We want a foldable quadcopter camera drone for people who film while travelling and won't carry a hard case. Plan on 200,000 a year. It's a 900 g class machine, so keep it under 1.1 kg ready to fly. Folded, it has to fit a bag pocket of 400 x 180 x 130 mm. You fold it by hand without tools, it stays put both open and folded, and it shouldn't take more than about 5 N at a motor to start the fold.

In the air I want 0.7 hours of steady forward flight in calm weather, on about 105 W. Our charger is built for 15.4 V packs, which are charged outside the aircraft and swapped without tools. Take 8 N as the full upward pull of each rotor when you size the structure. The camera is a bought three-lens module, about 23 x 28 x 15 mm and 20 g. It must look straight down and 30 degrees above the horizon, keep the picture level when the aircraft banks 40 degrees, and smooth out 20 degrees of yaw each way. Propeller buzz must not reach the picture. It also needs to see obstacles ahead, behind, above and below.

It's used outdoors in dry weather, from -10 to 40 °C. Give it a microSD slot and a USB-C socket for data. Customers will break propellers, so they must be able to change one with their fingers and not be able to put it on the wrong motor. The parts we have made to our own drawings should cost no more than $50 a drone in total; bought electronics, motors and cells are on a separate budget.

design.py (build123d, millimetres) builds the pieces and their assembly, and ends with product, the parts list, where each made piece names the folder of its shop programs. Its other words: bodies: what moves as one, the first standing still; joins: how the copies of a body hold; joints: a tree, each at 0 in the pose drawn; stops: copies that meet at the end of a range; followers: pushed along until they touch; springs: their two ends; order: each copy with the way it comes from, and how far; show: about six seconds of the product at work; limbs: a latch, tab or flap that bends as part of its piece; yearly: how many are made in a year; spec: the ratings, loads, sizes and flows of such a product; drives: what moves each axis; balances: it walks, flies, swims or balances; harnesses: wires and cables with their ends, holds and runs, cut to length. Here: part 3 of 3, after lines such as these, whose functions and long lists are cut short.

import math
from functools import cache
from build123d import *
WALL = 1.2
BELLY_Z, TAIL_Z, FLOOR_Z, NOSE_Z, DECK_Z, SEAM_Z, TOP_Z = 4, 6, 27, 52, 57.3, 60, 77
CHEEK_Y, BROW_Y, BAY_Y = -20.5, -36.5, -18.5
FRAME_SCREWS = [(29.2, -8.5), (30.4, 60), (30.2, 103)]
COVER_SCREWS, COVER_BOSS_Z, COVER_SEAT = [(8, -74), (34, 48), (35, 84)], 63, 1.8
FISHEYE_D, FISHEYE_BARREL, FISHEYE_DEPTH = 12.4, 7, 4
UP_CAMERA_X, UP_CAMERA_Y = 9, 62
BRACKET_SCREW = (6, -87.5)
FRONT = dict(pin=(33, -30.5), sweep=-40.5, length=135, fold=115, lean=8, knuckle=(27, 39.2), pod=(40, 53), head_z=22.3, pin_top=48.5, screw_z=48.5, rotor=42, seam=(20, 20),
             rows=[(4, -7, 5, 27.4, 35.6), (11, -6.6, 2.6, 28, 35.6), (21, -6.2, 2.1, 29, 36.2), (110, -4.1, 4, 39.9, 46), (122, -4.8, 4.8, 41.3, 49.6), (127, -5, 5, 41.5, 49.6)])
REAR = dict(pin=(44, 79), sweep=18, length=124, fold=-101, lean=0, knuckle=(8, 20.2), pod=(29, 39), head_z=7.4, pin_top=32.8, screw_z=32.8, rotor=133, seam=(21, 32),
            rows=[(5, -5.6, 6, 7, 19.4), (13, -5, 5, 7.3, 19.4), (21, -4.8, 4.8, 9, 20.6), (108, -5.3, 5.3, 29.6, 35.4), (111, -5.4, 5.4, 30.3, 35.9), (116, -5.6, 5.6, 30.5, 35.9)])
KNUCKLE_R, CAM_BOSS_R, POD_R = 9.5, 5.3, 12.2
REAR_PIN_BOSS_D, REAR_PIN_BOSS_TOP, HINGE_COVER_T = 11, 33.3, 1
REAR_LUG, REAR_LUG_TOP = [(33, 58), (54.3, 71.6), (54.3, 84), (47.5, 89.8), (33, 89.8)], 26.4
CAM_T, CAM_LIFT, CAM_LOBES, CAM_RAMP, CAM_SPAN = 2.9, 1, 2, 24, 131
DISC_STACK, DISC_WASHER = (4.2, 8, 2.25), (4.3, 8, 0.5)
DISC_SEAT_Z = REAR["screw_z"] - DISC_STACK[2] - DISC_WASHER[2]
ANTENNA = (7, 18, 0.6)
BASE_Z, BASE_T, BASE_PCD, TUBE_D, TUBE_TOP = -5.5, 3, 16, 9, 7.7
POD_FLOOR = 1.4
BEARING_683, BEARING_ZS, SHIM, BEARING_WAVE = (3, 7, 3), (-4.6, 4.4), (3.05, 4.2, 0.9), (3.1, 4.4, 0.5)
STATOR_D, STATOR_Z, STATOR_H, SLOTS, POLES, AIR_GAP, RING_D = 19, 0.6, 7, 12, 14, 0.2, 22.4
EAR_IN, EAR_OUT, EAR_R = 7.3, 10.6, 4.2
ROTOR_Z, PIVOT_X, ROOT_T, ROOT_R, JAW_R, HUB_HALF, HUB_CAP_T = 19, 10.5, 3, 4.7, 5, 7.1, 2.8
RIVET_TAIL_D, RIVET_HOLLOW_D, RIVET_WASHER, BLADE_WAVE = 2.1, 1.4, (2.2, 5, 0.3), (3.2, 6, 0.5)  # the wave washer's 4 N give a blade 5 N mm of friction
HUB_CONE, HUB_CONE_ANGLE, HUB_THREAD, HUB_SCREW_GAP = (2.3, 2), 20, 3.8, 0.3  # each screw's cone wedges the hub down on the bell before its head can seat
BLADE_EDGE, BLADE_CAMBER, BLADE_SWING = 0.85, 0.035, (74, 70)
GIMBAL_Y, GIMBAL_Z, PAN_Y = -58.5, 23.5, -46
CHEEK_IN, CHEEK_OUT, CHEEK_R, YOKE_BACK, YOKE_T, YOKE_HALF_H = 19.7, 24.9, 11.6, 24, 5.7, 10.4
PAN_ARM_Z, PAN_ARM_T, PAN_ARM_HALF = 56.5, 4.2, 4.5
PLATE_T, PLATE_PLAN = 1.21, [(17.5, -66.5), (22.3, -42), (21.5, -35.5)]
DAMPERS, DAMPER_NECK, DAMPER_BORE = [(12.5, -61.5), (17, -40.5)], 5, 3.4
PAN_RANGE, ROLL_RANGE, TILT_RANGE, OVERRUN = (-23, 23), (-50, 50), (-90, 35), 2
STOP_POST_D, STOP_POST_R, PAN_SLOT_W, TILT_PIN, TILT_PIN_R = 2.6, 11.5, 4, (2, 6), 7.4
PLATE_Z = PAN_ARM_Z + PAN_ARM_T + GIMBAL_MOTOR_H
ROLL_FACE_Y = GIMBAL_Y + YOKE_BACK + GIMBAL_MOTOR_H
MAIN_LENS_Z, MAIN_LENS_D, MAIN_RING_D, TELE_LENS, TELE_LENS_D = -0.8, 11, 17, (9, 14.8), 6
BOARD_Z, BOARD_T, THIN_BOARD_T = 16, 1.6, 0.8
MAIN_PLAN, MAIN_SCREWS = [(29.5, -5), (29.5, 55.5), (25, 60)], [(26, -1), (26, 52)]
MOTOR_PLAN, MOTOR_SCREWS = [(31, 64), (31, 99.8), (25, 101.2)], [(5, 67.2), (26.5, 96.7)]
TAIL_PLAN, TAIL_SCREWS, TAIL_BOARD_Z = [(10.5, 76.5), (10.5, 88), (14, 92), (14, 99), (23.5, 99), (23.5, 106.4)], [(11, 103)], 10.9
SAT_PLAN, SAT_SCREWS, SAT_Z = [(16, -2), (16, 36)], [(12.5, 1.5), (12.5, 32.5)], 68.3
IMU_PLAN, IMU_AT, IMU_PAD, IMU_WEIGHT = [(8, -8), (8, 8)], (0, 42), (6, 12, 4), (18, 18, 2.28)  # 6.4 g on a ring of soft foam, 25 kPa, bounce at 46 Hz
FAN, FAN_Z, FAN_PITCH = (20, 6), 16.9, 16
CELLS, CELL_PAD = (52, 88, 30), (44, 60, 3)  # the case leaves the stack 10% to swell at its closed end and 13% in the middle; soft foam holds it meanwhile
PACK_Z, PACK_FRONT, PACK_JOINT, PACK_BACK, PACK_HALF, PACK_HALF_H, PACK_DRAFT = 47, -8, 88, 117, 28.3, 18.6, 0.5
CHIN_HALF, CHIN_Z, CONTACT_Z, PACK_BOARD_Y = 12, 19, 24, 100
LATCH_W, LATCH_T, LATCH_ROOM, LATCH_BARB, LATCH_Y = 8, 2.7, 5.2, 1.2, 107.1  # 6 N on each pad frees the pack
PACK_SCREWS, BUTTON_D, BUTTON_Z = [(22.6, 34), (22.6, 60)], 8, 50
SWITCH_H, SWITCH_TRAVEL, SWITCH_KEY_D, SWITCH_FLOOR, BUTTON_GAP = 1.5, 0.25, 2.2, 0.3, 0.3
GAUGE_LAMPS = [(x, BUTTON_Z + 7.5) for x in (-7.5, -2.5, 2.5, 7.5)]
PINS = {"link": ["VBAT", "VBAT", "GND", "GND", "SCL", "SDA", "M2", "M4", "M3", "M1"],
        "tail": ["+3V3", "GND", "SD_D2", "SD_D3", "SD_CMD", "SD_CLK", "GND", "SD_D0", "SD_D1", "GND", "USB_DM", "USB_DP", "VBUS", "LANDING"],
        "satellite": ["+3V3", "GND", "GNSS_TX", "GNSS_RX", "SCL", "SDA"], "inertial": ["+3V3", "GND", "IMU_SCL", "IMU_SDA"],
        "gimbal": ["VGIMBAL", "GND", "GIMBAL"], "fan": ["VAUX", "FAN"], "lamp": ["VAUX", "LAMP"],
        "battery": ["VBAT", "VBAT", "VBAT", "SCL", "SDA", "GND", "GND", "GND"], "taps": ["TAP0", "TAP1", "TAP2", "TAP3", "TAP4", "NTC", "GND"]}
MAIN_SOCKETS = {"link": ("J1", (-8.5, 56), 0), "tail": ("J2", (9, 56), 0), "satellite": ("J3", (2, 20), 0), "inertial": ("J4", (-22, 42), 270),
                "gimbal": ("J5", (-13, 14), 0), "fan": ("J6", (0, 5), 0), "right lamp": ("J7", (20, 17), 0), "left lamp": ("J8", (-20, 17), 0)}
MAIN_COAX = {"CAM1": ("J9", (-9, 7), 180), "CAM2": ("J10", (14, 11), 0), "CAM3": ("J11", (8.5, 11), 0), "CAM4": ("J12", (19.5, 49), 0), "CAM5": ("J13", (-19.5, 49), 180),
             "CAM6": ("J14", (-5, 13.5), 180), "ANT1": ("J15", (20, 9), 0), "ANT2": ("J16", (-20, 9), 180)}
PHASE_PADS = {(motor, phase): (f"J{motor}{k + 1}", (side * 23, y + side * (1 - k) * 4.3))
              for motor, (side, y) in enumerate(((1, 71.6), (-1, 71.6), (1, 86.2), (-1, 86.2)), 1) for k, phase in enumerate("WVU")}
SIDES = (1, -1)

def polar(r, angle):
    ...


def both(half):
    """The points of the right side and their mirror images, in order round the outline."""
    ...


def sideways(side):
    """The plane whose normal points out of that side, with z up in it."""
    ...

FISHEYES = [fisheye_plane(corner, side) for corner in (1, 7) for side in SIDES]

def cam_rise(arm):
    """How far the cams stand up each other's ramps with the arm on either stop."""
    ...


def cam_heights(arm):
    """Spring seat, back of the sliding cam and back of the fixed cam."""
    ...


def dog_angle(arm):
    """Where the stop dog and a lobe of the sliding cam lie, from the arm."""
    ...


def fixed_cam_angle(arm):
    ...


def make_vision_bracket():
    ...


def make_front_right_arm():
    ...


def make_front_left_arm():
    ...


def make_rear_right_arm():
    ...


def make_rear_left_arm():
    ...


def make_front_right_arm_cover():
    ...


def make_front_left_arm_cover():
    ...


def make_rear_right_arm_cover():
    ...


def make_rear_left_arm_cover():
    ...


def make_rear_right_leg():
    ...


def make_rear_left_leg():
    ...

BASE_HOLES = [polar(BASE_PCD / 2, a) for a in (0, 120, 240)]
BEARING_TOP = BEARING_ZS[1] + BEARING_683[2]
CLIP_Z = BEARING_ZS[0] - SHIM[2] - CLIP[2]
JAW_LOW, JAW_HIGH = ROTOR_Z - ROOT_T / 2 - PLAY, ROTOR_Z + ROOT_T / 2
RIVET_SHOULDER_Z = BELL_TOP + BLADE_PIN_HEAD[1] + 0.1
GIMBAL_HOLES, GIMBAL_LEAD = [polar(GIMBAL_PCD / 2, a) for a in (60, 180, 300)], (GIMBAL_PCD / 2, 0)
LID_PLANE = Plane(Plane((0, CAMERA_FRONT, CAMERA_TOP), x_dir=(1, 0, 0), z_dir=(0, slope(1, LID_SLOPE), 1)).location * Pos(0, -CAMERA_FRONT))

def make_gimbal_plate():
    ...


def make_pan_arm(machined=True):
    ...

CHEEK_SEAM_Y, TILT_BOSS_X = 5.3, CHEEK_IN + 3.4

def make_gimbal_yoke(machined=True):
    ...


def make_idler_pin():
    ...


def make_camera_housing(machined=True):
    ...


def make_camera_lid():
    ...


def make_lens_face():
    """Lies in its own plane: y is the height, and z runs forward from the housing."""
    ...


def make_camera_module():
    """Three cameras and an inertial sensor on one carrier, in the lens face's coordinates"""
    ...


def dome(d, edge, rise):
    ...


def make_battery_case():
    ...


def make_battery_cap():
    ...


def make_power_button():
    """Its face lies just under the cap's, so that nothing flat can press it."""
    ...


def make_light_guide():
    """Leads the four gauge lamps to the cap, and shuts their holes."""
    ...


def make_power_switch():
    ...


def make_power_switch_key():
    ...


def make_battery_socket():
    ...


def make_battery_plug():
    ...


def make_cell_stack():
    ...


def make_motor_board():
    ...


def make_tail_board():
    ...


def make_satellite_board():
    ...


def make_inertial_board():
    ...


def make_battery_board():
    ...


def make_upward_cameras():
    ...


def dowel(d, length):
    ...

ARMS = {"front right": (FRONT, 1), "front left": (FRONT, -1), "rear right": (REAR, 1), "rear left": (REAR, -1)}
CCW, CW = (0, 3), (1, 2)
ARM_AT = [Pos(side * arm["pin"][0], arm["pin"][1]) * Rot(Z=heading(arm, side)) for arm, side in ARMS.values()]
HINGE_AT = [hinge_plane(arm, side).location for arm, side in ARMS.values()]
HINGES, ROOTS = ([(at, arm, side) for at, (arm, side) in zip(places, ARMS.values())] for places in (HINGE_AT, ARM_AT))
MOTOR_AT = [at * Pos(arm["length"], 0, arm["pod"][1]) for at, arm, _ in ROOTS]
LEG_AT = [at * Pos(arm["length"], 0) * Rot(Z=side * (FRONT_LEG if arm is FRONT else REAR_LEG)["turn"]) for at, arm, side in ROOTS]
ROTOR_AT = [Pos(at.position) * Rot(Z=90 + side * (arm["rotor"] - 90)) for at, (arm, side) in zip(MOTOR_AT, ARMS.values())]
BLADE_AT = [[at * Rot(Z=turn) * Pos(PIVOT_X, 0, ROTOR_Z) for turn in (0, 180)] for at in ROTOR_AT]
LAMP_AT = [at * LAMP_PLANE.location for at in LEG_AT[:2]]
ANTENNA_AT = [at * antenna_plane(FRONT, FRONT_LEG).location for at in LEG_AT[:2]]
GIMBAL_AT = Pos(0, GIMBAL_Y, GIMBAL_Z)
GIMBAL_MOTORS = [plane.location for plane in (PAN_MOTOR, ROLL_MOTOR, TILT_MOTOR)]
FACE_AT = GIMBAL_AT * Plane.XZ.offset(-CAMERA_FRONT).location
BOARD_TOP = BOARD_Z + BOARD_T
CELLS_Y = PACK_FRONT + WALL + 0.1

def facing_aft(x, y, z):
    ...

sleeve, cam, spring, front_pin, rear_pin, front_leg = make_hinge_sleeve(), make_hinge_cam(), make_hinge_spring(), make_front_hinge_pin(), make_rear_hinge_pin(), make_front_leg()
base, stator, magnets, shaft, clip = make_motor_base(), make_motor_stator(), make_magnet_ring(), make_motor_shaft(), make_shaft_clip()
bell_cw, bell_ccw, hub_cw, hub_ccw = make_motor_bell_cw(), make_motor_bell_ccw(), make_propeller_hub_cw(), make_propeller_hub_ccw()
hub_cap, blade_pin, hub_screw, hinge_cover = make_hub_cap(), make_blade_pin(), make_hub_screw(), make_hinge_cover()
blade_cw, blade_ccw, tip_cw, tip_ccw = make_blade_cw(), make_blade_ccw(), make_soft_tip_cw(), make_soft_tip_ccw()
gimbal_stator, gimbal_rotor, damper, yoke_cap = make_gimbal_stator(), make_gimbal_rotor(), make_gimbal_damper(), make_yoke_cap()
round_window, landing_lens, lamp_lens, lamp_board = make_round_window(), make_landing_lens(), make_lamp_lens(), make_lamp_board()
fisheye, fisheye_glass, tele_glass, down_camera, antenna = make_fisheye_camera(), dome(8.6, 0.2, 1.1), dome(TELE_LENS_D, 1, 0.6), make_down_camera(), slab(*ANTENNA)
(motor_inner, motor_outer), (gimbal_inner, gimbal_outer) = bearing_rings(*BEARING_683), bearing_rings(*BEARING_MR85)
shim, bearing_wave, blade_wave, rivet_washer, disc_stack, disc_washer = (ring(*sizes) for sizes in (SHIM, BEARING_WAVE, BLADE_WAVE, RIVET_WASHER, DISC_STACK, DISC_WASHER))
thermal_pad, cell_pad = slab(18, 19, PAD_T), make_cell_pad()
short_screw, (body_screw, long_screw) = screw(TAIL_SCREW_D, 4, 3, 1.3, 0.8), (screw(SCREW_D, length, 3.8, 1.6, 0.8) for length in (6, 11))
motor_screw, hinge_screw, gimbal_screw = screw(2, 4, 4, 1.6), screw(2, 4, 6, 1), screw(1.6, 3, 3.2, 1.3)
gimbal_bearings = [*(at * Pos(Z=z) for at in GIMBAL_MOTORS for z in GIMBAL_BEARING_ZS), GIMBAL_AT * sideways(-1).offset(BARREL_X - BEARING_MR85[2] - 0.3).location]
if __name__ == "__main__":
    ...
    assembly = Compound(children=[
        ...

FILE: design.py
        Pos(*IMU_AT, BOARD_TOP + IMU_PAD[2] + IMU_WEIGHT[2]) * make_inertial_board(),  # Inertial board-1
        *[Pos(*at, BOARD_TOP) * long_screw for at in both(MAIN_SCREWS)],  # Main board screw
        Pos(Z=BOARD_Z) * make_motor_board(),  # Motor board-1
        Location() * make_battery_plug(),  # Battery plug-1
        *[Pos(*at, BOARD_TOP) * body_screw for at in both(MOTOR_SCREWS)],  # Motor board screw
        Pos(Z=TAIL_BOARD_Z) * make_tail_board(),  # Tail board-1
        *[Pos(*at, TAIL_BOARD_Z + THIN_BOARD_T) * short_screw for at in both(TAIL_SCREWS)],  # Tail board screw
        *[Pos(*at, FLOOR_Z + WALL) * body_screw for at in both(FRAME_SCREWS)],  # Frame screw
        Location() * make_vision_bracket(),  # Vision bracket-1
        *[Pos(*at, DECK_Z + WALL + 1.5) * body_screw for at in both([BRACKET_SCREW])],  # Bracket screw
        *[eye.location * fisheye for eye in FISHEYES],  # Fisheye camera
        *[eye.location * Pos(Z=0.3) * fisheye_glass for eye in FISHEYES],  # Fisheye lens
        Pos(Z=SAT_Z) * make_satellite_board(),  # Satellite board-1
        *[Pos(*at, SAT_Z) * Rot(X=180) * body_screw for at in both(SAT_SCREWS)],  # Satellite board screw
        Pos(0, UP_CAMERA_Y, TOP_Z - WALL) * make_upward_cameras(),  # Upward cameras-1
        *[Pos(*at, COVER_BOSS_Z + COVER_SEAT) * body_screw for at in both(COVER_SCREWS)],  # Cover screw
        ARM_AT[0] * make_front_right_arm(),  # Front right arm-1
        ARM_AT[1] * make_front_left_arm(),  # Front left arm-1
        ARM_AT[2] * make_rear_right_arm(),  # Rear right arm-1
        ARM_AT[3] * make_rear_left_arm(),  # Rear left arm-1
        ARM_AT[0] * make_front_right_arm_cover(),  # Front right arm cover-1
        ARM_AT[1] * make_front_left_arm_cover(),  # Front left arm cover-1
        ARM_AT[2] * make_rear_right_arm_cover(),  # Rear right arm cover-1

        ARM_AT[3] * make_rear_left_arm_cover(),  # Rear left arm cover-1
        *[at * front_leg for at in LEG_AT[:2]],  # Front leg
        LEG_AT[2] * make_rear_right_leg(),  # Rear right leg-1
        LEG_AT[3] * make_rear_left_leg(),  # Rear left leg-1
        *[at * lamp_lens for at in LAMP_AT],  # Lamp lens
        *[at * Pos(Z=-3.2 - THIN_BOARD_T) * lamp_board for at in LAMP_AT],  # Lamp board
        *[at * antenna for at in ANTENNA_AT],  # Antenna
        *[at * Pos(Z=FRONT["head_z"]) * front_pin for at in HINGE_AT[:2]],  # Front hinge pin
        *[at * Rot(Z=side * dog_angle(FRONT)) * sleeve for at, _, side in HINGES[:2]],  # Hinge sleeve
        *[at * Pos(Z=REAR["head_z"]) * rear_pin for at in ARM_AT[2:]],  # Rear hinge pin
        *[at * Pos(Z=cam_heights(arm)[0]) * spring for at, arm, _ in HINGES],  # Hinge spring
        *[at * Pos(Z=cam_heights(arm)[1]) * Rot(Z=side * dog_angle(arm)) * cam for at, arm, side in HINGES],  # Hinge cam
        *[at * Pos(Z=cam_heights(arm)[2]) * Rot(Z=side * fixed_cam_angle(arm)) * Rot(X=180) * cam for at, arm, side in HINGES],  # Hinge cam
        *[at * hinge_cover for at in (Pos(Z=REAR_LUG_TOP), Pos(Z=REAR_LUG_TOP + HINGE_COVER_T) * Rot(Y=180))],  # Hinge cover
        *[at * Pos(Z=DISC_SEAT_Z) * disc_washer for at in ARM_AT[2:]],  # Hinge washer
        *[at * Pos(Z=DISC_SEAT_Z + DISC_WASHER[2]) * disc_stack for at in ARM_AT[2:]],  # Hinge disc springs
        *[at * Pos(Z=arm["screw_z"]) * hinge_screw for at, arm, _ in HINGES],  # Hinge screw
        *[at * base for at in MOTOR_AT],  # Motor base
        *[at * stator for at in MOTOR_AT],  # Motor stator
        *[at * Pos(Z=z) * motor_outer for at in MOTOR_AT for z in BEARING_ZS],  # Motor bearing outer ring
        *[at * Pos(Z=z) * motor_inner for at in MOTOR_AT for z in BEARING_ZS],  # Motor bearing inner ring
        *[at * Pos(*hole, BASE_Z - POD_FLOOR) * Rot(X=180) * motor_screw for at in MOTOR_AT for hole in BASE_HOLES],  # Motor screw
        *[at * shaft for at in ROTOR_AT],  # Motor shaft
        *[at * Pos(Z=BEARING_ZS[0] - SHIM[2]) * shim for at in ROTOR_AT],  # Shaft shim
        *[at * Pos(Z=BEARING_TOP) * bearing_wave for at in ROTOR_AT],  # Shaft wave washer
        *[at * Pos(Z=CLIP_Z) * clip for at in MOTOR_AT],  # Shaft clip
        *[ROTOR_AT[k] * bell_cw for k in CW],  # Motor bell CW
        *[ROTOR_AT[k] * bell_ccw for k in CCW],  # Motor bell CCW
        *[at * magnets for at in ROTOR_AT],  # Rotor magnet ring
        *[ROTOR_AT[k] * hub_cw for k in CW],  # Propeller hub CW
        *[ROTOR_AT[k] * hub_ccw for k in CCW],  # Propeller hub CCW
        *[at * hub_cap for at in ROTOR_AT],  # Hub cap
        *[at * Pos(0, side * (EAR_OUT + HUB_SCREW_GAP), ROTOR_Z) * Rot(X=-90 * side) * hub_screw for at in ROTOR_AT for side in SIDES],  # Hub screw
        *[at * Pos(Z=-ROTOR_Z) * blade_pin for pair in BLADE_AT for at in pair],  # Blade pin
        *[at * Pos(Z=RIVET_SHOULDER_Z - RIVET_WASHER[2] - ROTOR_Z) * rivet_washer for pair in BLADE_AT for at in pair],  # Rivet washer
        *[at * Pos(Z=JAW_LOW - ROTOR_Z) * blade_wave for pair in BLADE_AT for at in pair],  # Blade wave washer
        *[at * blade_cw for k in CW for at in BLADE_AT[k]],  # Blade CW
        *[at * blade_ccw for k in CCW for at in BLADE_AT[k]],  # Blade CCW
        *[at * tip_cw for k in CW for at in BLADE_AT[k]],  # Soft tip CW
        *[at * tip_ccw for k in CCW for at in BLADE_AT[k]],  # Soft tip CCW
        *[Pos(*at, DECK_Z + WALL) * damper for at in both(DAMPERS)],  # Gimbal damper
        Pos(Z=PLATE_Z) * make_gimbal_plate(),  # Gimbal plate-1
        *[at * gimbal_stator for at in GIMBAL_MOTORS],  # Gimbal stator
        *[at * gimbal_rotor for at in GIMBAL_MOTORS],  # Gimbal rotor
        *[at * gimbal_outer for at in gimbal_bearings],  # Gimbal bearing outer ring
        *[at * gimbal_inner for at in gimbal_bearings],  # Gimbal bearing inner ring
        *[at * Pos(*hole, -PLATE_T) * Rot(X=180) * gimbal_screw for at in GIMBAL_MOTORS for hole in GIMBAL_HOLES],  # Gimbal screw
        Location() * make_pan_arm(),  # Pan arm-1
        GIMBAL_AT * make_gimbal_yoke(),  # Gimbal yoke-1
        *[GIMBAL_AT * sideways(side).offset(CHEEK_OUT - 0.5).location * yoke_cap for side in SIDES],  # Yoke cap
        GIMBAL_AT * sideways(-1).offset(CHEEK_IN + WALL).location * make_idler_pin(),  # Idler pin-1
        GIMBAL_AT * Plane.YZ.location * Pos(TILT_PIN_R, 0, -TILT_BOSS_X) * dowel(*TILT_PIN),  # Tilt stop pin-1
        GIMBAL_AT * make_camera_housing(),  # Camera housing-1
        GIMBAL_AT * LID_PLANE.location * make_camera_lid(),  # Camera lid-1
        FACE_AT * make_lens_face(),  # Lens face-1
        FACE_AT * make_camera_module(),  # Camera module-1
        FACE_AT * Pos(0, MAIN_LENS_Z) * dome(MAIN_LENS_D, 0.9, 0.9),  # Main lens-1
        *[FACE_AT * Pos(*at) * tele_glass for at in both([TELE_LENS])],  # Tele lens
        Location() * make_battery_case(),  # Battery case-1
        Location() * make_battery_cap(),  # Battery cap-1
        Pos(0, CELLS_Y, PACK_Z) * make_cell_stack(),  # Battery cells-1
        *[Pos(0, CELLS_Y + CELLS[1] / 2, PACK_Z + way * (CELLS[2] / 2 + 1) - CELL_PAD[2] / 2) * cell_pad for way in SIDES],  # Cell pad
        facing_aft(0, PACK_BOARD_Y, 0) * make_battery_board(),  # Battery board-1
        Location() * make_battery_socket(),  # Battery socket-1
        *[Pos(x, PACK_BOARD_Y, z) * Rot(X=90) * body_screw for x, z in both(PACK_SCREWS)],  # Battery board screw
        facing_aft(0, PACK_BOARD_Y + BOARD_T, BUTTON_Z) * make_power_switch(),  # Power switch-1
        facing_aft(0, PACK_BOARD_Y + BOARD_T, BUTTON_Z) * make_power_switch_key(),  # Power switch key-1
        facing_aft(0, PACK_BACK - WALL, BUTTON_Z) * make_power_button(),  # Power button-1
        facing_aft(0, PACK_BACK - WALL, GAUGE_LAMPS[0][1]) * make_light_guide(),  # Light guide-1
    ])


# ---------------------------------------------------------------- the product
GREY, BLACK, ORANGE, BLADE_GREY = "#82929c plastic", "#1b1c1e plastic", "#ff9468 plastic", "#5c5f62 plastic"
MADE = {
    ("PC-ABS", GREY): ["Top cover"],
    ("PC-ABS V0", GREY): ["Battery case", "Battery cap"],
    ("PC-ABS", BLACK): ["Intake grille", "Power button"],
    ("PC-ABS", "#85878a plastic"): ["Yoke cap"],
    ("PC-ABS", "#aab5b7 plastic"): ["Camera lid"],
    ("PC", GREY): ["Front leg", "Rear right leg", "Rear left leg"],
    ("PC", "#303032 plastic"): ["Lens face"],
    ("PC", "#66666a plastic"): ["Round window", "Slot window"],
    ("PC", "clear"): ["Light guide"],
    ("PC", "#ececec plastic"): ["Landing lens"],
    ("PC", "#ff7a3c plastic"): ["Lamp lens"],
    ("PA6-GF30", GREY): ["Belly shell", "Main frame", "Hinge cover", *(f"{name.capitalize()} arm{cover}" for name in ARMS for cover in ("", " cover"))],
    ("PA6-GF30", "#3a3a3e plastic"): ["Propeller hub CW", "Propeller hub CCW", "Hub cap", "Hinge sleeve"],
    ("PA6-GF30", BLADE_GREY): ["Blade CW", "Blade CCW"],
    ("TPU", ORANGE): ["Soft tip CW", "Soft tip CCW"],
    ("TPU", GREY): ["Port flap"],
    ("silicone", "black rubber"): ["Gimbal damper"],
    ("foam", "black rubber"): ["Inertial pad", "Cell pad"],
    ("galvanised steel DX51D", "zinc steel"): ["Inertial weight"],
    ("aluminium A380", "aluminium"): ["Heat plate", "Vision bracket", "Motor base"],
    ("aluminium A380", "#3a3a3e paint"): ["Motor bell CW", "Motor bell CCW", "Pan arm"],
    ("aluminium A380", "#85878a paint"): ["Gimbal yoke"],
    ("aluminium A380", "#aab5b7 paint"): ["Camera housing"],
    ("aluminium 5052-H32", "aluminium"): ["Gimbal plate"],
    ("stainless steel 304", "stainless steel"): ["Front hinge pin", "Rear hinge pin", "Hub screw", "Blade pin", "Idler pin"],
    ("stainless steel 420", "stainless steel"): ["Motor shaft"],
    ("sintered steel", "blackened steel"): ["Hinge cam"],
    ("spring steel", "blackened steel"): ["Hinge spring"],
    ("FR4", "black plastic"): ["Main board", "Motor board", "Tail board", "Satellite board", "Inertial board", "Lamp board", "Battery board"]}
ROTOR_MOTOR = "frameless brushless outrunner motor 1907, 12 slots 14 poles, N42SH magnets, 850 rpm/V, 15.4 V 150 W, sensorless"
GIMBAL_MOTOR = "brushless gimbal motor 18 x 8, hollow shaft, with Hall angle encoder and driver, 15.4 V 2 W"
FISHEYE = "fisheye vision camera module, 200 degrees, power and video over coax, 5 V 0.3 W"


def thread(male, d, pitch, start, end):
    return {"male": male, "d": d, "pitch": pitch, "from": list(start), "to": list(end)}


def bought(name, finish, grams=None, **more):
    return {"bought": name, "finish": finish, **({"grams": grams} if grams else {}), **more}


pieces = {name: {"folder": name.lower().replace(" ", "_"), "material": material, "finish": finish} for (material, finish), names in MADE.items() for name in names} | {
    "Fan": bought("axial fan 20 x 20 x 6, 5 V 0.4 W", BLACK, 2.5),
    "Thermal pad": bought("thermal gap pad 18 x 19 x 0.75, 6 W/mK", "#6fa8d6 plastic", 0.5, material="silicone"),
    "Video module": bought("shielded vision and video processor module with memory, 5 V 4 W", "tin", 5),
    "Radio module": bought("shielded 2.4 and 5.8 GHz video link module, 5 V 2 W", "tin", 3),
    "Down camera": bought("reflowable camera module 8.5 x 8.5, 3.3 V 0.15 W", BLACK, 1),
    "Range sensor": bought("infrared time-of-flight range sensor module, 3.3 V 0.1 W", BLACK, 1),
    "Fisheye camera": bought(FISHEYE, "aluminium", 1.2),
    "Fisheye lens": bought(FISHEYE, "#35502f plastic", 0.2, material="glass"),
    "Upward cameras": bought("stereo vision camera module, power and video over coax, 5 V 0.5 W", BLACK, 3),
    "Antenna": bought("2.4 and 5.8 GHz printed dipole antenna", "#1f5a34 plastic", 0.4),
    "Motor stator": bought(ROTOR_MOTOR, "copper", 13),
    "Rotor magnet ring": bought(ROTOR_MOTOR, "steel", 4.7),
    "Motor bearing outer ring": bought("BEARING 683", "steel"),
    "Motor bearing inner ring": bought("BEARING 683", "steel"),
    "Shaft wave washer": bought("bearing preload wave washer 3.1 x 4.4, 0.9 free, 3 N at 0.5", "steel", 0.01),
    "Blade wave washer": bought("wave spring washer 3.2 x 6, 0.9 free, 4 N at 0.5", "stainless steel", 0.02),
    "Rivet washer": bought("ISO7089 M2", "stainless steel"),
    "Hinge washer": bought("small washer ISO 7092 4.3 x 8 x 0.5", "stainless steel", 0.14),
    "Hinge disc springs": bought("stack of 5 disc springs DIN 2093 A 8, 3 free, 210 N at 2.25", "stainless steel", 0.57),
    "Tilt stop pin": bought("ISO2338 2x6", "stainless steel"),
    "Shaft shim": bought("shim ring 3 x 4.2 x 0.9", "brass", 0.05),
    "Shaft clip": bought("DIN6799 2.3", "stainless steel"),
    "Gimbal stator": bought(GIMBAL_MOTOR, "blackened steel", 4.5, threads=[thread(False, 1.6, 0.35, (*at, 0), (*at, 2)) for at in GIMBAL_HOLES]),
    "Gimbal rotor": bought(GIMBAL_MOTOR, "blackened steel", 4.5),
    "Gimbal bearing outer ring": bought("ball bearing MR85 5 x 8 x 2", "steel", 0.2),
    "Gimbal bearing inner ring": bought("ball bearing MR85 5 x 8 x 2", "steel", 0.1),
    "Camera module": bought("three-lens camera module with inertial sensor, power and video over coax, 5 V 2 W", BLACK, 20),
    "Main lens": bought("coated glass front lens 11", "#23401f plastic", 0.4, material="glass"),
    "Tele lens": bought("coated glass front lens 6", "#5c9a48 plastic", 0.1, material="glass"),
    "Battery cells": bought("stack of 4 lithium polymer pouch cells with thermistor, 4S 15.4 V 5 Ah 77 Wh", "aluminium", 290),
    "Battery plug": bought("8-blade battery plug, 2.5 mm pitch, 15 A a blade", "brass", 3),
    "Battery socket": bought("8-blade battery socket, 2.5 mm pitch, 15 A a blade", BLACK, 3),
    "Power switch": bought("tactile switch 5.2 x 5.2 x 1.5, 1.6 N", "steel", 0.1),
    "Power switch key": bought("tactile switch 5.2 x 5.2 x 1.5, 1.6 N", "brass", 0.02),
    "Main board screw": bought("TAPPING 2x11", "zinc steel"),
    "Tail board screw": bought("TAPPING 1.6x4", "zinc steel"),
    "Motor screw": bought("ISO7045 M2x4", "stainless steel"),  # set with thread lock
    "Gimbal screw": bought("ISO7045 M1.6x3", "stainless steel"),  # set with thread lock
    "Hinge screw": bought("wafer head screw M2x4, head 6, with nylon patch", "stainless steel", 0.3, threads=[thread(True, 2, 0.4, (0, 0, 0), (0, 0, -4))]),
    **{f"{name} screw": bought("TAPPING 2x6", "black zinc steel") for name in ("Fan", "Motor board", "Frame", "Bracket", "Satellite board", "Cover", "Battery board")}}
pieces["Blade pin"]["set"] = True
pieces["Motor base"]["threads"] = [thread(False, 2, 0.4, (*at, BASE_Z), (*at, BASE_Z + BASE_T)) for at in BASE_HOLES]
for hand in ("CW", "CCW"):
    pieces[f"Motor bell {hand}"]["threads"] = [thread(False, 3, 0.5, (0, side * EAR_OUT, ROTOR_Z), (0, side * EAR_IN, ROTOR_Z)) for side in SIDES]
pieces["Hub screw"]["threads"] = [thread(True, 3, 0.5, (0, 0, -0.5), (0, 0, -HUB_THREAD))]  # a nylon patch on the thread locks it again at each change


def copies(name, count, index=0):
    """The names of the index-th lot of count copies."""
    return [f"{name}-{index * count + k + 1}" for k in range(count)]


def point(place, *local):
    return [round(v, 3) for v in (place * Pos(*local)).position]


def way(place, *local):
    return [round(v, 5) for v in (place * Pos(*local)).position - place.position]


UP, DOWN, FORE, BACK, RIGHT, LEFT = [0, 0, 1], [0, 0, -1], [0, -1, 0], [0, 1, 0], [1, 0, 0], [-1, 0, 0]


def put(names, side=None, travel=30, **more):
    return {"put": [names] if isinstance(names, str) else list(names), **({"from": side, "travel": travel} if side else {}), **more}


def ready_to_fold(name):
    """A front propeller is laid along its arm. A rear arm folds second, with its blades swung together."""
    (arm, side), ahead = ARMS[name], name.replace("rear", "front")
    if arm is FRONT:
        return {f"{name} rotor": side * -68}
    return ready_to_fold(ahead) | {f"{ahead} fold": FRONT["fold"], f"{name} blade 1": -side * min(BLADE_SWING), f"{name} blade 2": side * min(BLADE_SWING)}


bodies, joins, joints, stops, followers, springs, drives, groups = {"body": []}, [], [], [], [], [], [], []

# Arms, hinges, motors and propellers
for k, (name, (arm, side)) in enumerate(ARMS.items()):
    n, front, hand = k + 1, arm is FRONT, "CW" if k in CW else "CCW"
    shell, cover, lug = f"{name.capitalize()} arm-1", f"{name.capitalize()} arm cover-1", "Main frame-1" if front else "Belly shell-1"
    leg, pin = (f"Front leg-{n}", f"Front hinge pin-{n}") if front else (f"{name.capitalize()} leg-1", f"Rear hinge pin-{n - 2}")
    lamp = [f"Lamp lens-{n}", f"Lamp board-{n}", f"Antenna-{n}"] if front else []
    sleeves = [f"Hinge sleeve-{n}"] if front else []
    outer, inner, rivets, washers, waves, thumbs = (copies(piece, 2, k) for piece in ("Motor bearing outer ring", "Motor bearing inner ring", "Blade pin", "Rivet washer", "Blade wave washer", "Hub screw"))
    bell, hub = (f"{piece} {hand}-{k // 2 + 1}" for piece in ("Motor bell", "Propeller hub"))
    blades, tips = copies(f"Blade {hand}", 2, k // 2), copies(f"Soft tip {hand}", 2, k // 2)
    sliding, fixed, (seat, cam_z, _) = f"Hinge cam-{n}", f"Hinge cam-{n + 4}", cam_heights(arm)
    bodies[f"{name} arm"] = [shell, cover, leg, *lamp, *sleeves, f"Hinge spring-{n}", f"Motor base-{n}", f"Motor stator-{n}", *outer, *copies("Motor screw", 3, k)]
    bodies[f"{name} cam"] = [sliding]
    bodies[f"{name} rotor"] = [bell, hub, *(f"{piece}-{n}" for piece in ("Motor shaft", "Shaft shim", "Shaft wave washer", "Shaft clip", "Rotor magnet ring", "Hub cap")), *inner, *rivets, *washers, *waves, *thumbs]
    joins += [[cover, shell, "glue"], [leg, shell, "glue"], [fixed, lug, "glue"], [f"Motor stator-{n}", f"Motor base-{n}", "glue"],
              [f"Motor shaft-{n}", bell, "press"], [f"Rotor magnet ring-{n}", bell, "glue"],
              *([race, f"Motor base-{n}", "press"] for race in outer), *([race, f"Motor shaft-{n}", "glue"] for race in inner),  # the retaining compound cures with the clip on, under the wave washer's preload
              *([rivet, piece, "stake"] for rivet, washer in zip(rivets, washers) for piece in (washer, f"Hub cap-{n}"))]
    joins += [[lamp[0], leg, "glue"], [lamp[1], lamp[0], "glue"], [lamp[2], leg, "glue"], [sleeves[0], shell, "glue"], [pin, "Belly shell-1", "press"]] if front else []
    joints += [{"name": f"{name} fold", "type": "hinge", "on": "body", "moves": f"{name} arm", "at": point(HINGE_AT[k], 0, 0, cam_z), "axis": way(HINGE_AT[k], 0, 0, math.copysign(1, side * arm["fold"])),
                "range": [0, abs(arm["fold"])], "after": ready_to_fold(name), "lifted": True, "holds_by": [sliding, fixed]},
               {"name": f"{name} cam", "type": "slide", "on": f"{name} arm", "moves": f"{name} cam", "at": point(HINGE_AT[k], 0, 0, cam_z), "axis": way(HINGE_AT[k], 0, 0, 1), "range": [cam_rise(arm) - CAM_LIFT - 0.1, cam_rise(arm)]},
               {"name": f"{name} rotor", "type": "hinge", "on": f"{name} arm", "moves": f"{name} rotor", "at": point(MOTOR_AT[k], 0, 0, 0), "axis": UP}]
    stops += [{"joint": f"{name} fold", "at": at, "between": [sleeves[0] if front else shell, lug]} for at in (0, abs(arm["fold"]))]
    followers.append({"joint": f"{name} cam", "between": [sliding, fixed], "toward": 1})
    springs.append({"copy": f"Hinge spring-{n}", "from": [f"{name} arm", point(HINGE_AT[k], 0, 0, seat)], "to": [f"{name} cam", point(HINGE_AT[k], 0, 0, cam_z)]})
    drives.append({"joint": f"{name} rotor", "by": [f"Motor stator-{n}", f"Rotor magnet ring-{n}"], "rated": 0.07, "peak": 0.12, "speed": 54000})
    for j in range(2):
        bodies[f"{name} blade {j + 1}"] = [blades[j], tips[j]]
        joins.append([tips[j], blades[j], "overmould"])
        joints.append({"name": f"{name} blade {j + 1}", "type": "hinge", "on": f"{name} rotor", "moves": f"{name} blade {j + 1}", "at": point(BLADE_AT[k][j], 0, 0, 0), "axis": UP,
                       "range": [-BLADE_SWING[hand == "CCW"], BLADE_SWING[hand == "CW"]], "holds_by": [waves[j], blades[j]]})  # its own spin pulls it straight
    groups += [
        {"group": f"{name} bell", "steps": [put(bell), put(f"Motor shaft-{n}", DOWN), put(f"Rotor magnet ring-{n}", DOWN), put(f"Shaft wave washer-{n}", DOWN)]},
        {"group": f"{name} motor", "steps": [put(f"Motor base-{n}"), put([outer[1], inner[1]], UP), put([outer[0], inner[0]], DOWN), put(f"Motor stator-{n}", UP),
                                             put(f"@{name} bell", UP), put(f"Shaft shim-{n}", DOWN), put(f"Shaft clip-{n}", way(MOTOR_AT[k], -1, 0, 0))]},
        {"group": f"{name} propeller", "steps": [put(hub), put(waves, UP), put(blades, UP), put(tips, in_place="poured"),  # the tips are moulded on beforehand
                                                 put(f"Hub cap-{n}", UP), put(washers, DOWN), put(rivets, UP)]},
        *([{"group": f"{name} leg", "steps": [put(leg), put(lamp[2], way(ANTENNA_AT[k], 0, 1, 0), 50), put(lamp[0], way(LAMP_AT[k], 0, 0, 1)), put(lamp[1], path=[way(LAMP_AT[k], 0, 0, -1.2), way(LAMP_AT[k], 30, 0, 0)])]}] if front else []),
        {"group": f"{name} arm", "steps": [put(shell), *(put(piece, UP) for piece in sleeves), put(f"@{name} motor", UP), put(copies("Motor screw", 3, k), DOWN), put(f"@{name} leg" if front else leg, DOWN),
                                           put(cover, path=[way(ARM_AT[k], -4, 0, 0), [0, 0, 30]], turn={"at": point(MOTOR_AT[k], -POD_R, 0, 0), "axis": way(ARM_AT[k], 0, 1, 0), "angle": 6}),
                                           *(put(piece, way(HINGE_AT[k], 0, 0, 1)) for piece in (f"Hinge spring-{n}", sliding))]}]

# Gimbal
GIMBAL_AXES = {"pan": ("body", "pan arm", "Pan arm-1", UP, PAN_RANGE), "roll": ("pan arm", "yoke", "Gimbal yoke-1", BACK, ROLL_RANGE), "tilt": ("yoke", "camera", "Camera housing-1", LEFT, TILT_RANGE)}
bodies |= {"pan arm": ["Pan arm-1"], "yoke": ["Gimbal yoke-1", *copies("Yoke cap", 2), "Idler pin-1", "Tilt stop pin-1", "Gimbal bearing inner ring-7"],
           "camera": ["Camera housing-1", "Camera lid-1", "Lens face-1", "Camera module-1", "Main lens-1", *copies("Tele lens", 2), "Gimbal bearing outer ring-7"]}
for k, (name, (on, moves, carried, axis, reach)) in enumerate(GIMBAL_AXES.items()):
    fixed, turning, outer, inner = f"Gimbal stator-{k + 1}", f"Gimbal rotor-{k + 1}", copies("Gimbal bearing outer ring", 2, k), copies("Gimbal bearing inner ring", 2, k)
    bodies[on] += [fixed, *outer, *copies("Gimbal screw", 3, k)]
    bodies[moves] += [turning, *inner]
    joins += [[turning, carried, "glue"], *([race, fixed, "press"] for race in outer), *([race, turning, "glue"] for race in inner)]
    joints.append({"name": name, "type": "hinge", "on": on, "moves": moves, "at": point(GIMBAL_MOTORS[k], 0, 0, 0), "axis": axis, "range": list(reach)})
    drives.append({"joint": name, "by": [fixed, turning], "rated": 0.02, "peak": 0.04, "speed": 100})
    axial = way(GIMBAL_MOTORS[k], 0, 0, 1)  # the rotor slips in up to its shoulder; the retaining compound in the inner rings cures under 3 N of preload
    groups.append({"group": f"{name} motor", "steps": [put(fixed), put([outer[0], inner[0]], way(GIMBAL_MOTORS[k], 0, 0, -1)), put([outer[1], inner[1]], axial), put(turning, axial)]})
# The idler pin is pressed into the yoke only; its end slips into the inner ring, on retaining compound
joins += [["Gimbal bearing outer ring-7", "Camera housing-1", "press"], ["Gimbal bearing inner ring-7", "Idler pin-1", "glue"], *([pin, "Gimbal yoke-1", "press"] for pin in ("Idler pin-1", "Tilt stop pin-1")),
          *([cap, "Gimbal yoke-1", "glue"] for cap in copies("Yoke cap", 2)), *([piece, "Camera housing-1", "glue"] for piece in ("Camera lid-1", "Lens face-1", "Camera module-1")),
          *([glass, "Lens face-1", "glue"] for glass in ("Main lens-1", *copies("Tele lens", 2))),
          *([rubber, holder, "snap"] for rubber in copies("Gimbal damper", 4) for holder in ("Main frame-1", "Gimbal plate-1"))]
groups += [
    {"group": "camera", "steps": [put("Camera housing-1"), put("Camera module-1", path=[[0, 4, 0], [0, 0, 40]]), put("Lens face-1", FORE), put(["Main lens-1", *copies("Tele lens", 2)], FORE),
                                  put(["Gimbal bearing outer ring-7", "Gimbal bearing inner ring-7"], LEFT), put("@tilt motor", RIGHT)]},
    {"group": "gimbal", "steps": [put("Gimbal yoke-1"), put("@camera", FORE, 40), put(["Idler pin-1", "Tilt stop pin-1"], LEFT), put(copies("Gimbal screw", 3, 2), RIGHT), put("@roll motor", BACK), put("Pan arm-1", BACK, 50),
                                  put(copies("Gimbal screw", 3, 1), BACK), put("@pan motor", UP), put("Yoke cap-1", RIGHT), put("Yoke cap-2", LEFT),
                                  put("Camera lid-1", path=[[0, 0.3, 1.3], [0, 0, 3], [60, 0, 0]])]},
    {"group": "frame", "steps": [put("Main frame-1"), put(copies("Hinge cam", 2, 2), way(HINGE_AT[0], 0, 0, -1)), put(copies("Gimbal damper", 4), UP), put("Gimbal plate-1", UP), put("@gimbal", DOWN, 60), put(copies("Gimbal screw", 3), UP)]}]

# Battery
bodies |= {"battery": ["Battery case-1", "Battery cap-1", "Battery cells-1", "Battery board-1", "Battery socket-1", "Power switch-1", "Light guide-1", *copies("Cell pad", 2), *copies("Battery board screw", 4)],
           "button": ["Power button-1"], "switch key": ["Power switch key-1"]}
joins += [["Battery cap-1", "Battery case-1", "glue"], ["Battery cells-1", "Battery case-1", "glue"], ["Battery socket-1", "Battery board-1", "solder"], ["Power switch-1", "Battery board-1", "solder"],
          ["Light guide-1", "Battery cap-1", "glue"], *([pad, "Battery cells-1", "glue"] for pad in copies("Cell pad", 2))]
LATCH_ANGLE = 4.5
limbs = [{"name": f"{name} latch", "of": "Battery cap-1", "at": [side * (PACK_HALF - LATCH_T / 2), PACK_JOINT + 2, PACK_Z], "axis": [0, 0, side], "range": [0, LATCH_ANGLE],
          "box": [[side * PACK_HALF - 3, PACK_JOINT + 2.2, PACK_Z - LATCH_W / 2 - 0.5], [side * PACK_HALF + 3, PACK_BACK + 1, PACK_Z + LATCH_W / 2 + 0.5]]} for name, side in (("right", 1), ("left", -1))]
joints.append({"name": "battery", "type": "slide", "on": "body", "moves": "battery", "at": [0, PACK_JOINT, PACK_Z], "axis": BACK, "range": [0, 120], "comes_out": True,
               "after": {limb["name"]: LATCH_ANGLE for limb in limbs}, "holds_by": ["Battery cap-1", "Main frame-1"]})
joints += [{"name": name, "type": "slide", "on": "battery", "moves": moves, "at": [0, PACK_BACK, BUTTON_Z], "axis": FORE, "range": [0, travel]}
           for name, moves, travel in (("power button", "button", BUTTON_GAP + SWITCH_TRAVEL), ("power switch", "switch key", SWITCH_TRAVEL))]
followers.append({"joint": "power switch", "between": ["Power switch key-1", "Power button-1"], "toward": -1})
stops += [{"joint": "battery", "at": 0, "between": ["Battery case-1", "Main frame-1"]}, {"joint": "power button", "at": 0, "between": ["Power button-1", "Battery cap-1"]},
          {"joint": "power button", "at": BUTTON_GAP + SWITCH_TRAVEL, "between": ["Power button-1", "Power switch key-1"]}]
groups += [
    {"group": "battery board", "steps": [put("Battery board-1"), put("Battery socket-1", FORE), put(["Power switch-1", "Power switch key-1"], BACK)]},
    {"group": "battery cap", "steps": [put("Battery cap-1"), put(["Power button-1", "Light guide-1"], FORE, 40), put("@battery board", FORE), put(copies("Battery board screw", 4), FORE)]},
    {"group": "cells", "steps": [put("Battery cells-1"), put("Cell pad-1", UP), put("Cell pad-2", DOWN)]},
    {"group": "battery", "steps": [put("Battery case-1"), put("@cells", BACK, 100), put("@battery cap", BACK)]}]

# Body
GLAZING, ON_MAIN_BOARD = [*copies("Round window", 2), "Slot window-1"], ["Video module-1", "Radio module-1", *copies("Down camera", 2), "Range sensor-1"]
joins += [*([pane, "Belly shell-1", "glue"] for pane in (*GLAZING, *copies("Landing lens", 2), *copies("Hinge cover", 2))), ["Port flap-1", "Belly shell-1", "snap"],
          *([unit, "Main board-1", "solder"] for unit in ON_MAIN_BOARD), ["Battery plug-1", "Motor board-1", "solder"], *([pad, "Heat plate-1", "glue"] for pad in copies("Thermal pad", 2)),  # the pads cling by their own tack
          ["Inertial pad-1", "Main board-1", "glue"], ["Inertial weight-1", "Inertial pad-1", "glue"], ["Inertial board-1", "Inertial weight-1", "glue"], ["Upward cameras-1", "Top cover-1", "glue"],
          *([f"Fisheye camera-{n}", "Vision bracket-1" if n < 3 else "Main frame-1", "glue"] for n in range(1, 5))]
groups += [
    {"group": "main board", "steps": [put("Main board-1"), put(ON_MAIN_BOARD, DOWN), put("Inertial pad-1", UP), put("Inertial weight-1", UP), put("Inertial board-1", UP)]},
    {"group": "motor board", "steps": [put("Motor board-1"), put("Battery plug-1", UP)]},
    {"group": "fan", "steps": [put("Intake grille-1"), put("Fan-1", BACK), put(copies("Fan screw", 2), FORE)]},
    {"group": "top cover", "steps": [put("Top cover-1"), put(["Satellite board-1", "Upward cameras-1"], DOWN), put(copies("Satellite board screw", 4), DOWN)]}]
order = [*groups, put("Belly shell-1"), put([*GLAZING, *copies("Landing lens", 2)], DOWN), put("Heat plate-1", UP), put(copies("Thermal pad", 2), UP),
         put("@main board", UP), put(copies("Main board screw", 4), UP), put("Tail board-1", path=[[0, -1.5, 0], [0, 0, 30]]), put(copies("Tail board screw", 2), UP), put("@motor board", UP), put(copies("Motor board screw", 4), UP),
         put("@fan", UP), put(copies("Hinge cam", 2, 3), DOWN), put("@rear right arm", DOWN), put("@rear left arm", DOWN), put(copies("Rear hinge pin", 2), DOWN),
         put(copies("Hinge washer", 2), UP), put(copies("Hinge disc springs", 2), UP), put(copies("Hinge screw", 2, 1), UP), put(copies("Hinge cover", 2), UP),
         # the front pins stand in the belly, take the arms and guide the frame down; their screws are drawn tight on the pins' ends and hold the lugs against the cams' springs
         put(copies("Front hinge pin", 2), way(HINGE_AT[0], 0, 0, -1)), *(put(piece, way(HINGE_AT[0], 0, 0, 1), 50) for piece in ("@front right arm", "@front left arm", "@frame", copies("Hinge screw", 2))),
         put(copies("Frame screw", 6), UP, 50),
         put("Vision bracket-1", UP), put(copies("Bracket screw", 2), UP), *(put([f"Fisheye camera-{n}", f"Fisheye lens-{n}"], UP) for n in range(1, 5)),
         put("@top cover", UP), put(copies("Cover screw", 6), UP), put("Port flap-1", BACK),
         *(step for k, name in enumerate(ARMS) for step in (put(f"@{name} propeller", UP), *(put(f"Hub screw-{2 * k + j + 1}", way(ROTOR_AT[k], 0, side, 0)) for j, side in enumerate(SIDES)))),
         put("@battery", BACK, 125)]

# ---------------------------------------------------------------- wiring
# VBAT     15.4 V from four cells, through a 40 A fuse and the pack's charge and discharge switches in the plus line, on three 15 A blades a pole:
#          7 A in hover, 21 A at rated torque, 34 A for seconds. It feeds the motor board's four bridges; each drives its rotor motor through three wires in the arm:
#          2.9 A a wire in hover, 5.1 A at rated torque, 8.7 A for seconds at peak. Each controller holds these limits by its shunt, whose comparator cuts the bridge at 13 A.
# VIN      15.4 V behind the motor board's 3 A and the main board's 2 A fuse: both converters.
# VGIMBAL  VIN behind a 0.63 A fuse: the three gimbal motors with their Hall encoders on one serial line.
# +5V      3 A converter: video and radio modules, and six cameras over their coax, the gimbal's behind a 0.63 A fuse.
# VAUX     +5V behind a 0.25 A fuse: the fan and the leg lamps, on low-side switches.
# +3V3     3 A converter: flight controller, inertial and satellite boards, downward sensors, memory card, landing lamps.
# The battery's button opens the discharge switch, which cuts all drives. The motors have no brakes.
# The pack is charged through its blades, out of the aircraft; the USB-C socket is for data.
FRONT_LOOM, REAR_LOOM = [19, 32, 45, 145, 35, 11, 23, 26, 39], [80, 70]
FREE = {"Front right arm": [*FRONT_LOOM, 11, 16, 20], "Front left arm": [*FRONT_LOOM, 20, 16, 11], "Rear right arm": [*REAR_LOOM, 13, 16, 19], "Rear left arm": [*REAR_LOOM, 19, 16, 13],
        "Gimbal": [47, 17, 64, 13, 28, 42, 10, 34, 38, 20, 19], "Front right fisheye": [36, 55, 50], "Front left fisheye": [36, 55, 50], "Rear right fisheye": [20, 70], "Rear left fisheye": [20, 70],
        "Motor link": [24], "Tail link": [33], "Inertial": [18], "Fan": [33], "Satellite": [70, 46, 23], "Upward cameras": [100, 55], "Cells plus": [64], "Cells minus": [64], "Cell taps": [65]}
harnesses = []
MAIN, FINE = "Main board-1", "AWG32 PTFE flex"
COLOURS = {"GND": "black", "VBAT": "red", "VGIMBAL": "red", "VAUX": "red", "+3V3": "orange"}
BAY_WALL = BAY_Y + WALL


def harness(name, after, ends, holds, runs, wires=(), coax=(), covers=()):
    """Each run is two ends or holds with the points between them; FREE has their cut lengths in turn. covers gives, by their count, those that are taped or twisted."""
    runs = [[run[0], length, *run[1:]] for run, length in zip(runs, FREE[name])]
    harnesses.append({"name": name, "after": after, "ends": ends, "holds": holds, "runs": [{"via": run, "cover": covers[k]} if k in covers else run for k, run in enumerate(runs)], "wires": list(wires),
                      "cables": [{"kind": "micro coax", "d": d, "from": start, "to": end, "amps": amps} for start, end, d, amps in coax]})


def socket(name):
    return {"board": MAIN, "ref": MAIN_SOCKETS[name][0]}


def coax_socket(net, toward=FORE):
    return {"board": MAIN, "ref": MAIN_COAX[net][0], "exit": toward}


def lead(copy, at, out, **more):
    return {"on": copy, "by": "lead", "at": at, "out": out, **more}


def stuck(copy, at, along, by="glue", **more):
    return {"by": by, "on": copy, "at": at, "along": along, **more}


def pin_to_pin(kind, start, end, amps):
    return [[net, f"{start}.{pin}", f"{end}.{pin}", f"{FINE} {COLOURS.get(net, 'white')}", amps if net in COLOURS or len(PINS[kind]) == 2 else 0.02] for pin, net in enumerate(PINS[kind], 1)]

for k, (name, (arm, side)) in enumerate(ARMS.items()):
    n, shell, hand = k + 1, f"{name.capitalize()} arm-1", name.split()[1]
    across = lambda x, y, z: [side * x, y, z]
    round_pin = lambda r, angle, z: point(HINGE_AT[k], *polar(r, side * angle), z)
    pads, pinned = {phase: PHASE_PADS[n, phase] for phase in "UVW"}, {"after": f"Hinge screw-{n}"}
    ends = {"motor": lead(f"Motor stator-{n}", point(MOTOR_AT[k], -7.4, 0, STATOR_Z - 1.2), DOWN, row=way(MOTOR_AT[k], 0, 1, 0), pitch=1.2),
            **{phase: {"board": "Motor board-1", "ref": ref, "out": UP, **pinned} for phase, (ref, _) in pads.items()}}
    wires = [[f"{phase}{n}", f"motor.{pin}", f"{phase}.1", f"AWG22 PTFE flex {colour}", 5.1] for pin, (phase, colour) in enumerate(zip("UVW", ("black", "grey", "white")), 1)]
    to_pads = [["pads", [*at, BOARD_TOP + 2.5], phase] for phase, (_, at) in pads.items()]
    if arm is REAR:
        harness(f"{name.capitalize()} arm", f"{name.capitalize()} leg-1", ends,
                {"root": stuck(shell, point(ARM_AT[k], 45, 0, 17.1), way(ARM_AT[k], -1, 0, -0.24)), "pads": stuck("Belly shell-1", across(32.2, 77.5, 22.6), across(-1, 0.5, 0.1), **pinned)},
                [["motor", point(ARM_AT[k], 111, 0, 33.2), point(ARM_AT[k], 80, 0, 26), "root"],
                 ["root", point(ARM_AT[k], 14, 0, 12), round_pin(7.2, -40, 12), round_pin(6.75, -85, 13), round_pin(6.75, -125, 16), round_pin(6.9, -155, 20.5), "pads"], *to_pads], wires)
        continue
    ends |= {"lamp": {"board": f"Lamp board-{n}", "ref": "J1", "out": way(LAMP_AT[k], 0, 0, -1), "after": f"Lamp board-{n}"}, "radio": coax_socket(f"ANT{n}") | pinned,
             "switch": socket(f"{hand} lamp") | pinned | {"fitted_in_place": True},
             "antenna": lead(f"Antenna-{n}", point(ANTENNA_AT[k], 0, ANTENNA[1] / 2, 0.5), way(ANTENNA_AT[k], 0, 1, 0.2), by="solder", after=f"Antenna-{n}")}
    holds = {"pod": stuck(shell, point(ARM_AT[k], 114, 0, 43.1), way(ARM_AT[k], -1, 0, -0.12)), "cheek": stuck("Main frame-1", across(24.9, -19, 48), [0, 1, -0.25], **pinned),
             "split": {"at": across(22.5, -2, 22.5), "along": BACK}, "pads": {"at": across(25, 59, 22.5), "along": BACK}, "edge": stuck(MAIN, across(27.4, 22, BOARD_TOP + 1.3), BACK, "tape", **pinned)}
    harness(f"{name.capitalize()} arm", f"@{name} leg", ends, holds,
            [["motor", point(ARM_AT[k], 123, 0, 46.3), "pod"], ["lamp", point(LEG_AT[k], 3.5, 2, 39), point(LEG_AT[k], -1, 2, 43), point(LEG_AT[k], -11, 1, 43.8), "pod"],
             ["antenna", point(LEG_AT[k], 3, -2, 37), point(LEG_AT[k], 2, -3.5, 41.4), point(LEG_AT[k], -4, -3, 43.2), "pod"],
             ["pod", point(ARM_AT[k], 80, -0.7 * side, 39.4), point(ARM_AT[k], 45, -1.5 * side, 35.3), point(ARM_AT[k], 14, -2 * side, 32), round_pin(7, 35, 33.5), round_pin(6.9, 80, 35.5), round_pin(7, 125, 36.3), round_pin(7, 170, 37.5),
              across(26, -27, 43), "cheek"],
             ["cheek", across(24.5, -11.5, 40), across(22.5, -10.5, 29), "split"], ["split", "radio"], ["split", across(21, 11, 26), across(20, 15.5, 27), "switch"],
             ["split", across(26.4, 10, 21.5), "edge"], ["edge", across(27, 42, 22.5), "pads"], *to_pads],
            [*wires, *pin_to_pin("lamp", "switch", "lamp", 0.02)], [("antenna", "radio", 0.64, 0.05)])

# The gimbal's loom twists in the three hollow shafts, and is glued to each link between them
in_gimbal = lambda *local: point(GIMBAL_AT, *local)
hung, closed = {"after": "Gimbal screw-1"}, {"after": "Frame screw-1"}
harness("Gimbal", "Idler pin-1",
        {"camera": {"on": "Camera module-1", "by": "solder", "at": point(FACE_AT, -5, 0, -14.9), "out": [1, 0.15, 0]}, "video": coax_socket("CAM6") | closed,
         "bus": socket("gimbal") | closed | {"fitted_in_place": True},
         **{name: lead(f"Gimbal stator-{k + 1}", point(at, *GIMBAL_LEAD, 0), way(at, 0, 0, -1), by="solder", row=way(at, 0, 1, 0), pitch=0.8, after=f"Gimbal screw-{3 * k + 1}")
            for k, (name, at) in enumerate(zip(GIMBAL_AXES, GIMBAL_MOTORS))}},
        {"yoke": stuck("Gimbal yoke-1", in_gimbal(19.8, 16, 8.9), [-0.57, 0.82, 0.1]), "back": stuck("Pan arm-1", [0, ROLL_FACE_Y + 2.3, 41], UP, after="Pan arm-1"),
         "top": stuck("Pan arm-1", [0, -33, PAN_ARM_Z + 2.1], FORE, after="Pan arm-1"), "plate": {"at": [-3, -32, 72], "along": [-0.6, 0.75, -0.3]},
         "wall": stuck("Main frame-1", [-14, BAY_WALL + 1, 52], DOWN, "tape", **hung), "split": {"at": [-13.5, -2, 23], "along": BACK}},
        [["camera", in_gimbal(10, -0.5, 0), in_gimbal(18, 0, 0), in_gimbal(23, 4, 2.8), in_gimbal(22.1, 10, 6.6), "yoke"], ["tilt", in_gimbal(22.8, 6.8, 2.4), in_gimbal(22.1, 10, 6), "yoke"],
         ["yoke", in_gimbal(13, 20.7, 7), in_gimbal(5, 21.1, 3.3), in_gimbal(0, 26, 0), in_gimbal(0, 31, 0), in_gimbal(1.5, 36, 5), "back"], ["roll", in_gimbal(0, 35, 9.5), "back"],
         ["back", [0, ROLL_FACE_Y + 2.6, 55], [0, ROLL_FACE_Y, 59.8], "top"],
         ["top", [0, PAN_Y + 4, 59], [0, PAN_Y, 63], [0, PAN_Y, 69], [0, PAN_Y + 5.5, 74], "plate"], ["pan", [0, PAN_Y + 8.5, 72], "plate"],
         ["plate", [-12, -21, 66], [-14, -15.5, 59], "wall"], ["wall", [-14, -13, 30], "split"], ["split", [-13, 9, 26], [-13, 12.5, 27], "bus"], ["split", [-6, 5, 22], "video"]],
        [wire for start, end, amps in (("bus", "pan", 0.39), ("pan", "roll", 0.26), ("roll", "tilt", 0.13)) for wire in pin_to_pin("gimbal", start, end, amps)], [("camera", "video", 0.5, 0.4)], covers={0: "tape", 5: "tape"})

for n, (eye, net, name) in enumerate(zip(FISHEYES, ("CAM2", "CAM1", "CAM4", "CAM5"), ARMS), 1):
    side, at = ARMS[name][1], eye.location
    across = lambda x, y, z: [side * x, y, z]
    if n < 3:
        ends = {"eye": lead(f"Fisheye camera-{n}", point(at, 0, 1.5, -FISHEYE_DEPTH), way(at, 0, 0, -1)), "board": coax_socket(net)}
        holds = {"deck": stuck("Main frame-1", across(21.5, -52, DECK_Z + WALL + 0.5), BACK, "tape"), "wall": stuck("Main frame-1", across(18.5, BAY_WALL + 0.5, 46), DOWN, "tape")}
        runs = [["eye", across(13.5, -77, 60.5), across(19.5, -64, 59.5), "deck"], ["deck", across(22, -27, 59.6), across(20.5, -16, 58), "wall"], ["wall", across(18, -13, 29), across(15, -2, 21), "board"]]
    else:
        ends = {"eye": lead(f"Fisheye camera-{n}", point(at, 0, -FISHEYE_BARREL / 2, -3.2), DOWN), "board": coax_socket(net, BACK)}
        holds = {"wall": stuck("Main frame-1", across(32, 96, 38), DOWN, "tape")}
        runs = [["eye", across(32.2, 98.5, 47), "wall"], ["wall", across(29.6, 92, 28), across(22, 90.5, 25.5), across(15, 84, 24), across(17, 64, 21.5), "board"]]
    harness(f"{name.capitalize()} fisheye", f"Fisheye camera-{n}", ends, holds, runs, coax=[("eye", "board", 0.64, 0.06)])

# The link is wired pin to pin, and works either way round
harness("Motor link", "Motor board screw-1", {"main": socket("link"), "motor": {"board": "Motor board-1", "ref": "J2"}}, {}, [["main", [-7, 60, 27], [-1.5, 71, 27], "motor"]],
        [["VBAT>VLINK" if net == "VBAT" else net, start, end, wire.replace("AWG32", "AWG28") if net in COLOURS else wire, amps] for net, start, end, wire, amps in pin_to_pin("link", "main", "motor", 0.65)])
harness("Tail link", "Tail board screw-1", {"main": socket("tail"), "tail": {"board": "Tail board-1", "ref": "J1"}}, {},
        [["main", [8.5, 59.3, 27], [5, 62, 21], [1.5, 62.6, 15], [0, 67, 13.2], "tail"]], pin_to_pin("tail", "main", "tail", 0.25), covers={0: "twisted"})
harness("Inertial", "Main board screw-1", {"main": socket("inertial"), "unit": {"board": "Inertial board-1", "ref": "J1"}}, {}, [["main", [-19, 42, 27], [-14, 42, 26], "unit"]], pin_to_pin("inertial", "main", "unit", 0.02))
harness("Fan", "@fan", {"main": socket("fan"), "fan": lead("Fan-1", [FAN[0] / 2, BAY_WALL + FAN[1] / 2, FAN_Z + 3], RIGHT, row=UP, pitch=0.7)}, {},
        [["fan", [14, -11, 20], [13, -3, 22], [3, 2, 26.5], "main"]], pin_to_pin("fan", "main", "fan", 0.08))

# The lid's leads lie in a loop over the deck, long enough to be plugged while it is open
harness("Satellite", "Bracket screw-1", {"main": socket("satellite"), "unit": {"board": "Satellite board-1", "ref": "J1"}},
        {"wall": stuck("Main frame-1", [12.5, BAY_WALL + 1.1, 52], DOWN, "tape"), "board": stuck(MAIN, [9, 3, BOARD_TOP + 1.3], [-0.4, 0.9, 0], "tape")},
        [["unit", [-1, -18, 67], [3, -28, 67], [14, -29, 66.5], [18, -23, 66], [13, -16, 60], "wall"], ["wall", [13.2, -13, 30], [13, -4.5, 23], "board"], ["board", [4, 12, 23], [2.5, 16, 26], "main"]],
        pin_to_pin("satellite", "main", "unit", 0.05))
harness("Upward cameras", "Bracket screw-1", {"eye": lead("Upward cameras-1", [12, UP_CAMERA_Y - 4.5, 72], FORE), "board": coax_socket("CAM3")},
        {"wall": stuck("Main frame-1", [15.5, BAY_WALL + 0.5, 52], DOWN, "tape")},
        [["eye", [19, 40, 70], [20, 0, 69], [20, -14, 68], [16, -17, 63], "wall"], ["wall", [15.8, -13, 29], [14, -1, 21], "board"]], coax=[("eye", "board", 0.64, 0.1)])

# The cell leads cross in the cap, so that they can be soldered before it is closed
CELLS_END = CELLS_Y + CELLS[1]
for name, net, ref, side, z, colour in (("Cells plus", "BPLUS", "J1", 1, 58, "red"), ("Cells minus", "GND", "J2", -1, 36, "black")):
    harness(name, "@cells", {"tab": lead("Battery cells-1", [side * 20, CELLS_END, z], BACK), "board": {"board": "Battery board-1", "ref": ref, "out": FORE}}, {},
            [["tab", [side * 12, 89, z], [-side * 12, 89, z], "board"]], [[net, "tab.1", "board.1", f"AWG12 PTFE flex {colour}", 21]])
harness("Cell taps", "@cells", {"tabs": lead("Battery cells-1", [-18, CELLS_END, 44], BACK, row=UP, pitch=0.8), "board": {"board": "Battery board-1", "ref": "J3"}}, {},
        [["tabs", [-12, 85, 49], [10, 85, 50], [13, 86, 43], [4, 88, 41], "board"]], pin_to_pin("taps", "tabs", "board", 0.05))


def spinning(turns):
    return {f"{name} rotor": 360 * turns * (1 if k in CCW else -1) for k, name in enumerate(ARMS)}


READY = ready_to_fold("rear right") | ready_to_fold("rear left")
# Once the arms are folded, the blades are laid fore and aft, within the width of the motor pods
STOWED = {f"{name} {joint}": side * angle for name, (arm, side) in ARMS.items() for joint, angle in zip(("rotor", "blade 1", "blade 2"), (-75, 40, 10) if arm is FRONT else (25, 30, 25))}


def at_rest(pose):
    return {joint: spinning(8).get(joint, 0) + angle for joint, angle in pose.items() if "fold" not in joint}


product = {
    "name": "Folding quadcopter camera drone", "yearly": 200000, "pieces": pieces, "bodies": bodies, "joins": joins, "joints": joints, "stops": stops, "followers": followers,
    "springs": springs, "limbs": limbs, "drives": drives, "harnesses": harnesses, "order": order, "balances": True,
    "show": [{"light": True, "seconds": 0.4},
             {"move": spinning(2) | {"tilt": -90}, "seconds": 1.2, "steady": True},
             {"move": spinning(4) | {"tilt": -20, "pan": 23, "roll": 30}, "seconds": 1.2, "steady": True},
             {"move": spinning(6) | {"tilt": 10, "pan": -23, "roll": -30}, "seconds": 1.2, "steady": True},
             {"move": spinning(8) | {"tilt": 0, "pan": 0, "roll": 0}, "seconds": 1.2, "steady": True},
             {"move": at_rest(READY), "seconds": 0.5},
             *({"move": {f"{end} {hand} fold": abs(arm["fold"]) for hand in ("right", "left")}, "seconds": 1} for end, arm in (("front", FRONT), ("rear", REAR))),
             {"move": at_rest(STOWED), "seconds": 0.6}],
    "spec": {"grams": 958, "volts": 15.4, "watts": 105, "run_hours": 0.7, "use": "outdoor", "celsius": [-10, 40], "rpm": 5000,
             # a rotor's full thrust on a front and a rear arm; the left ones are their mirror images
             "loads": [{"on": f"Motor base-{k + 1}", "newtons": 8, "way": UP, "at": point(MOTOR_AT[k], 0, 0, 0)} for k in (0, 2)]}}
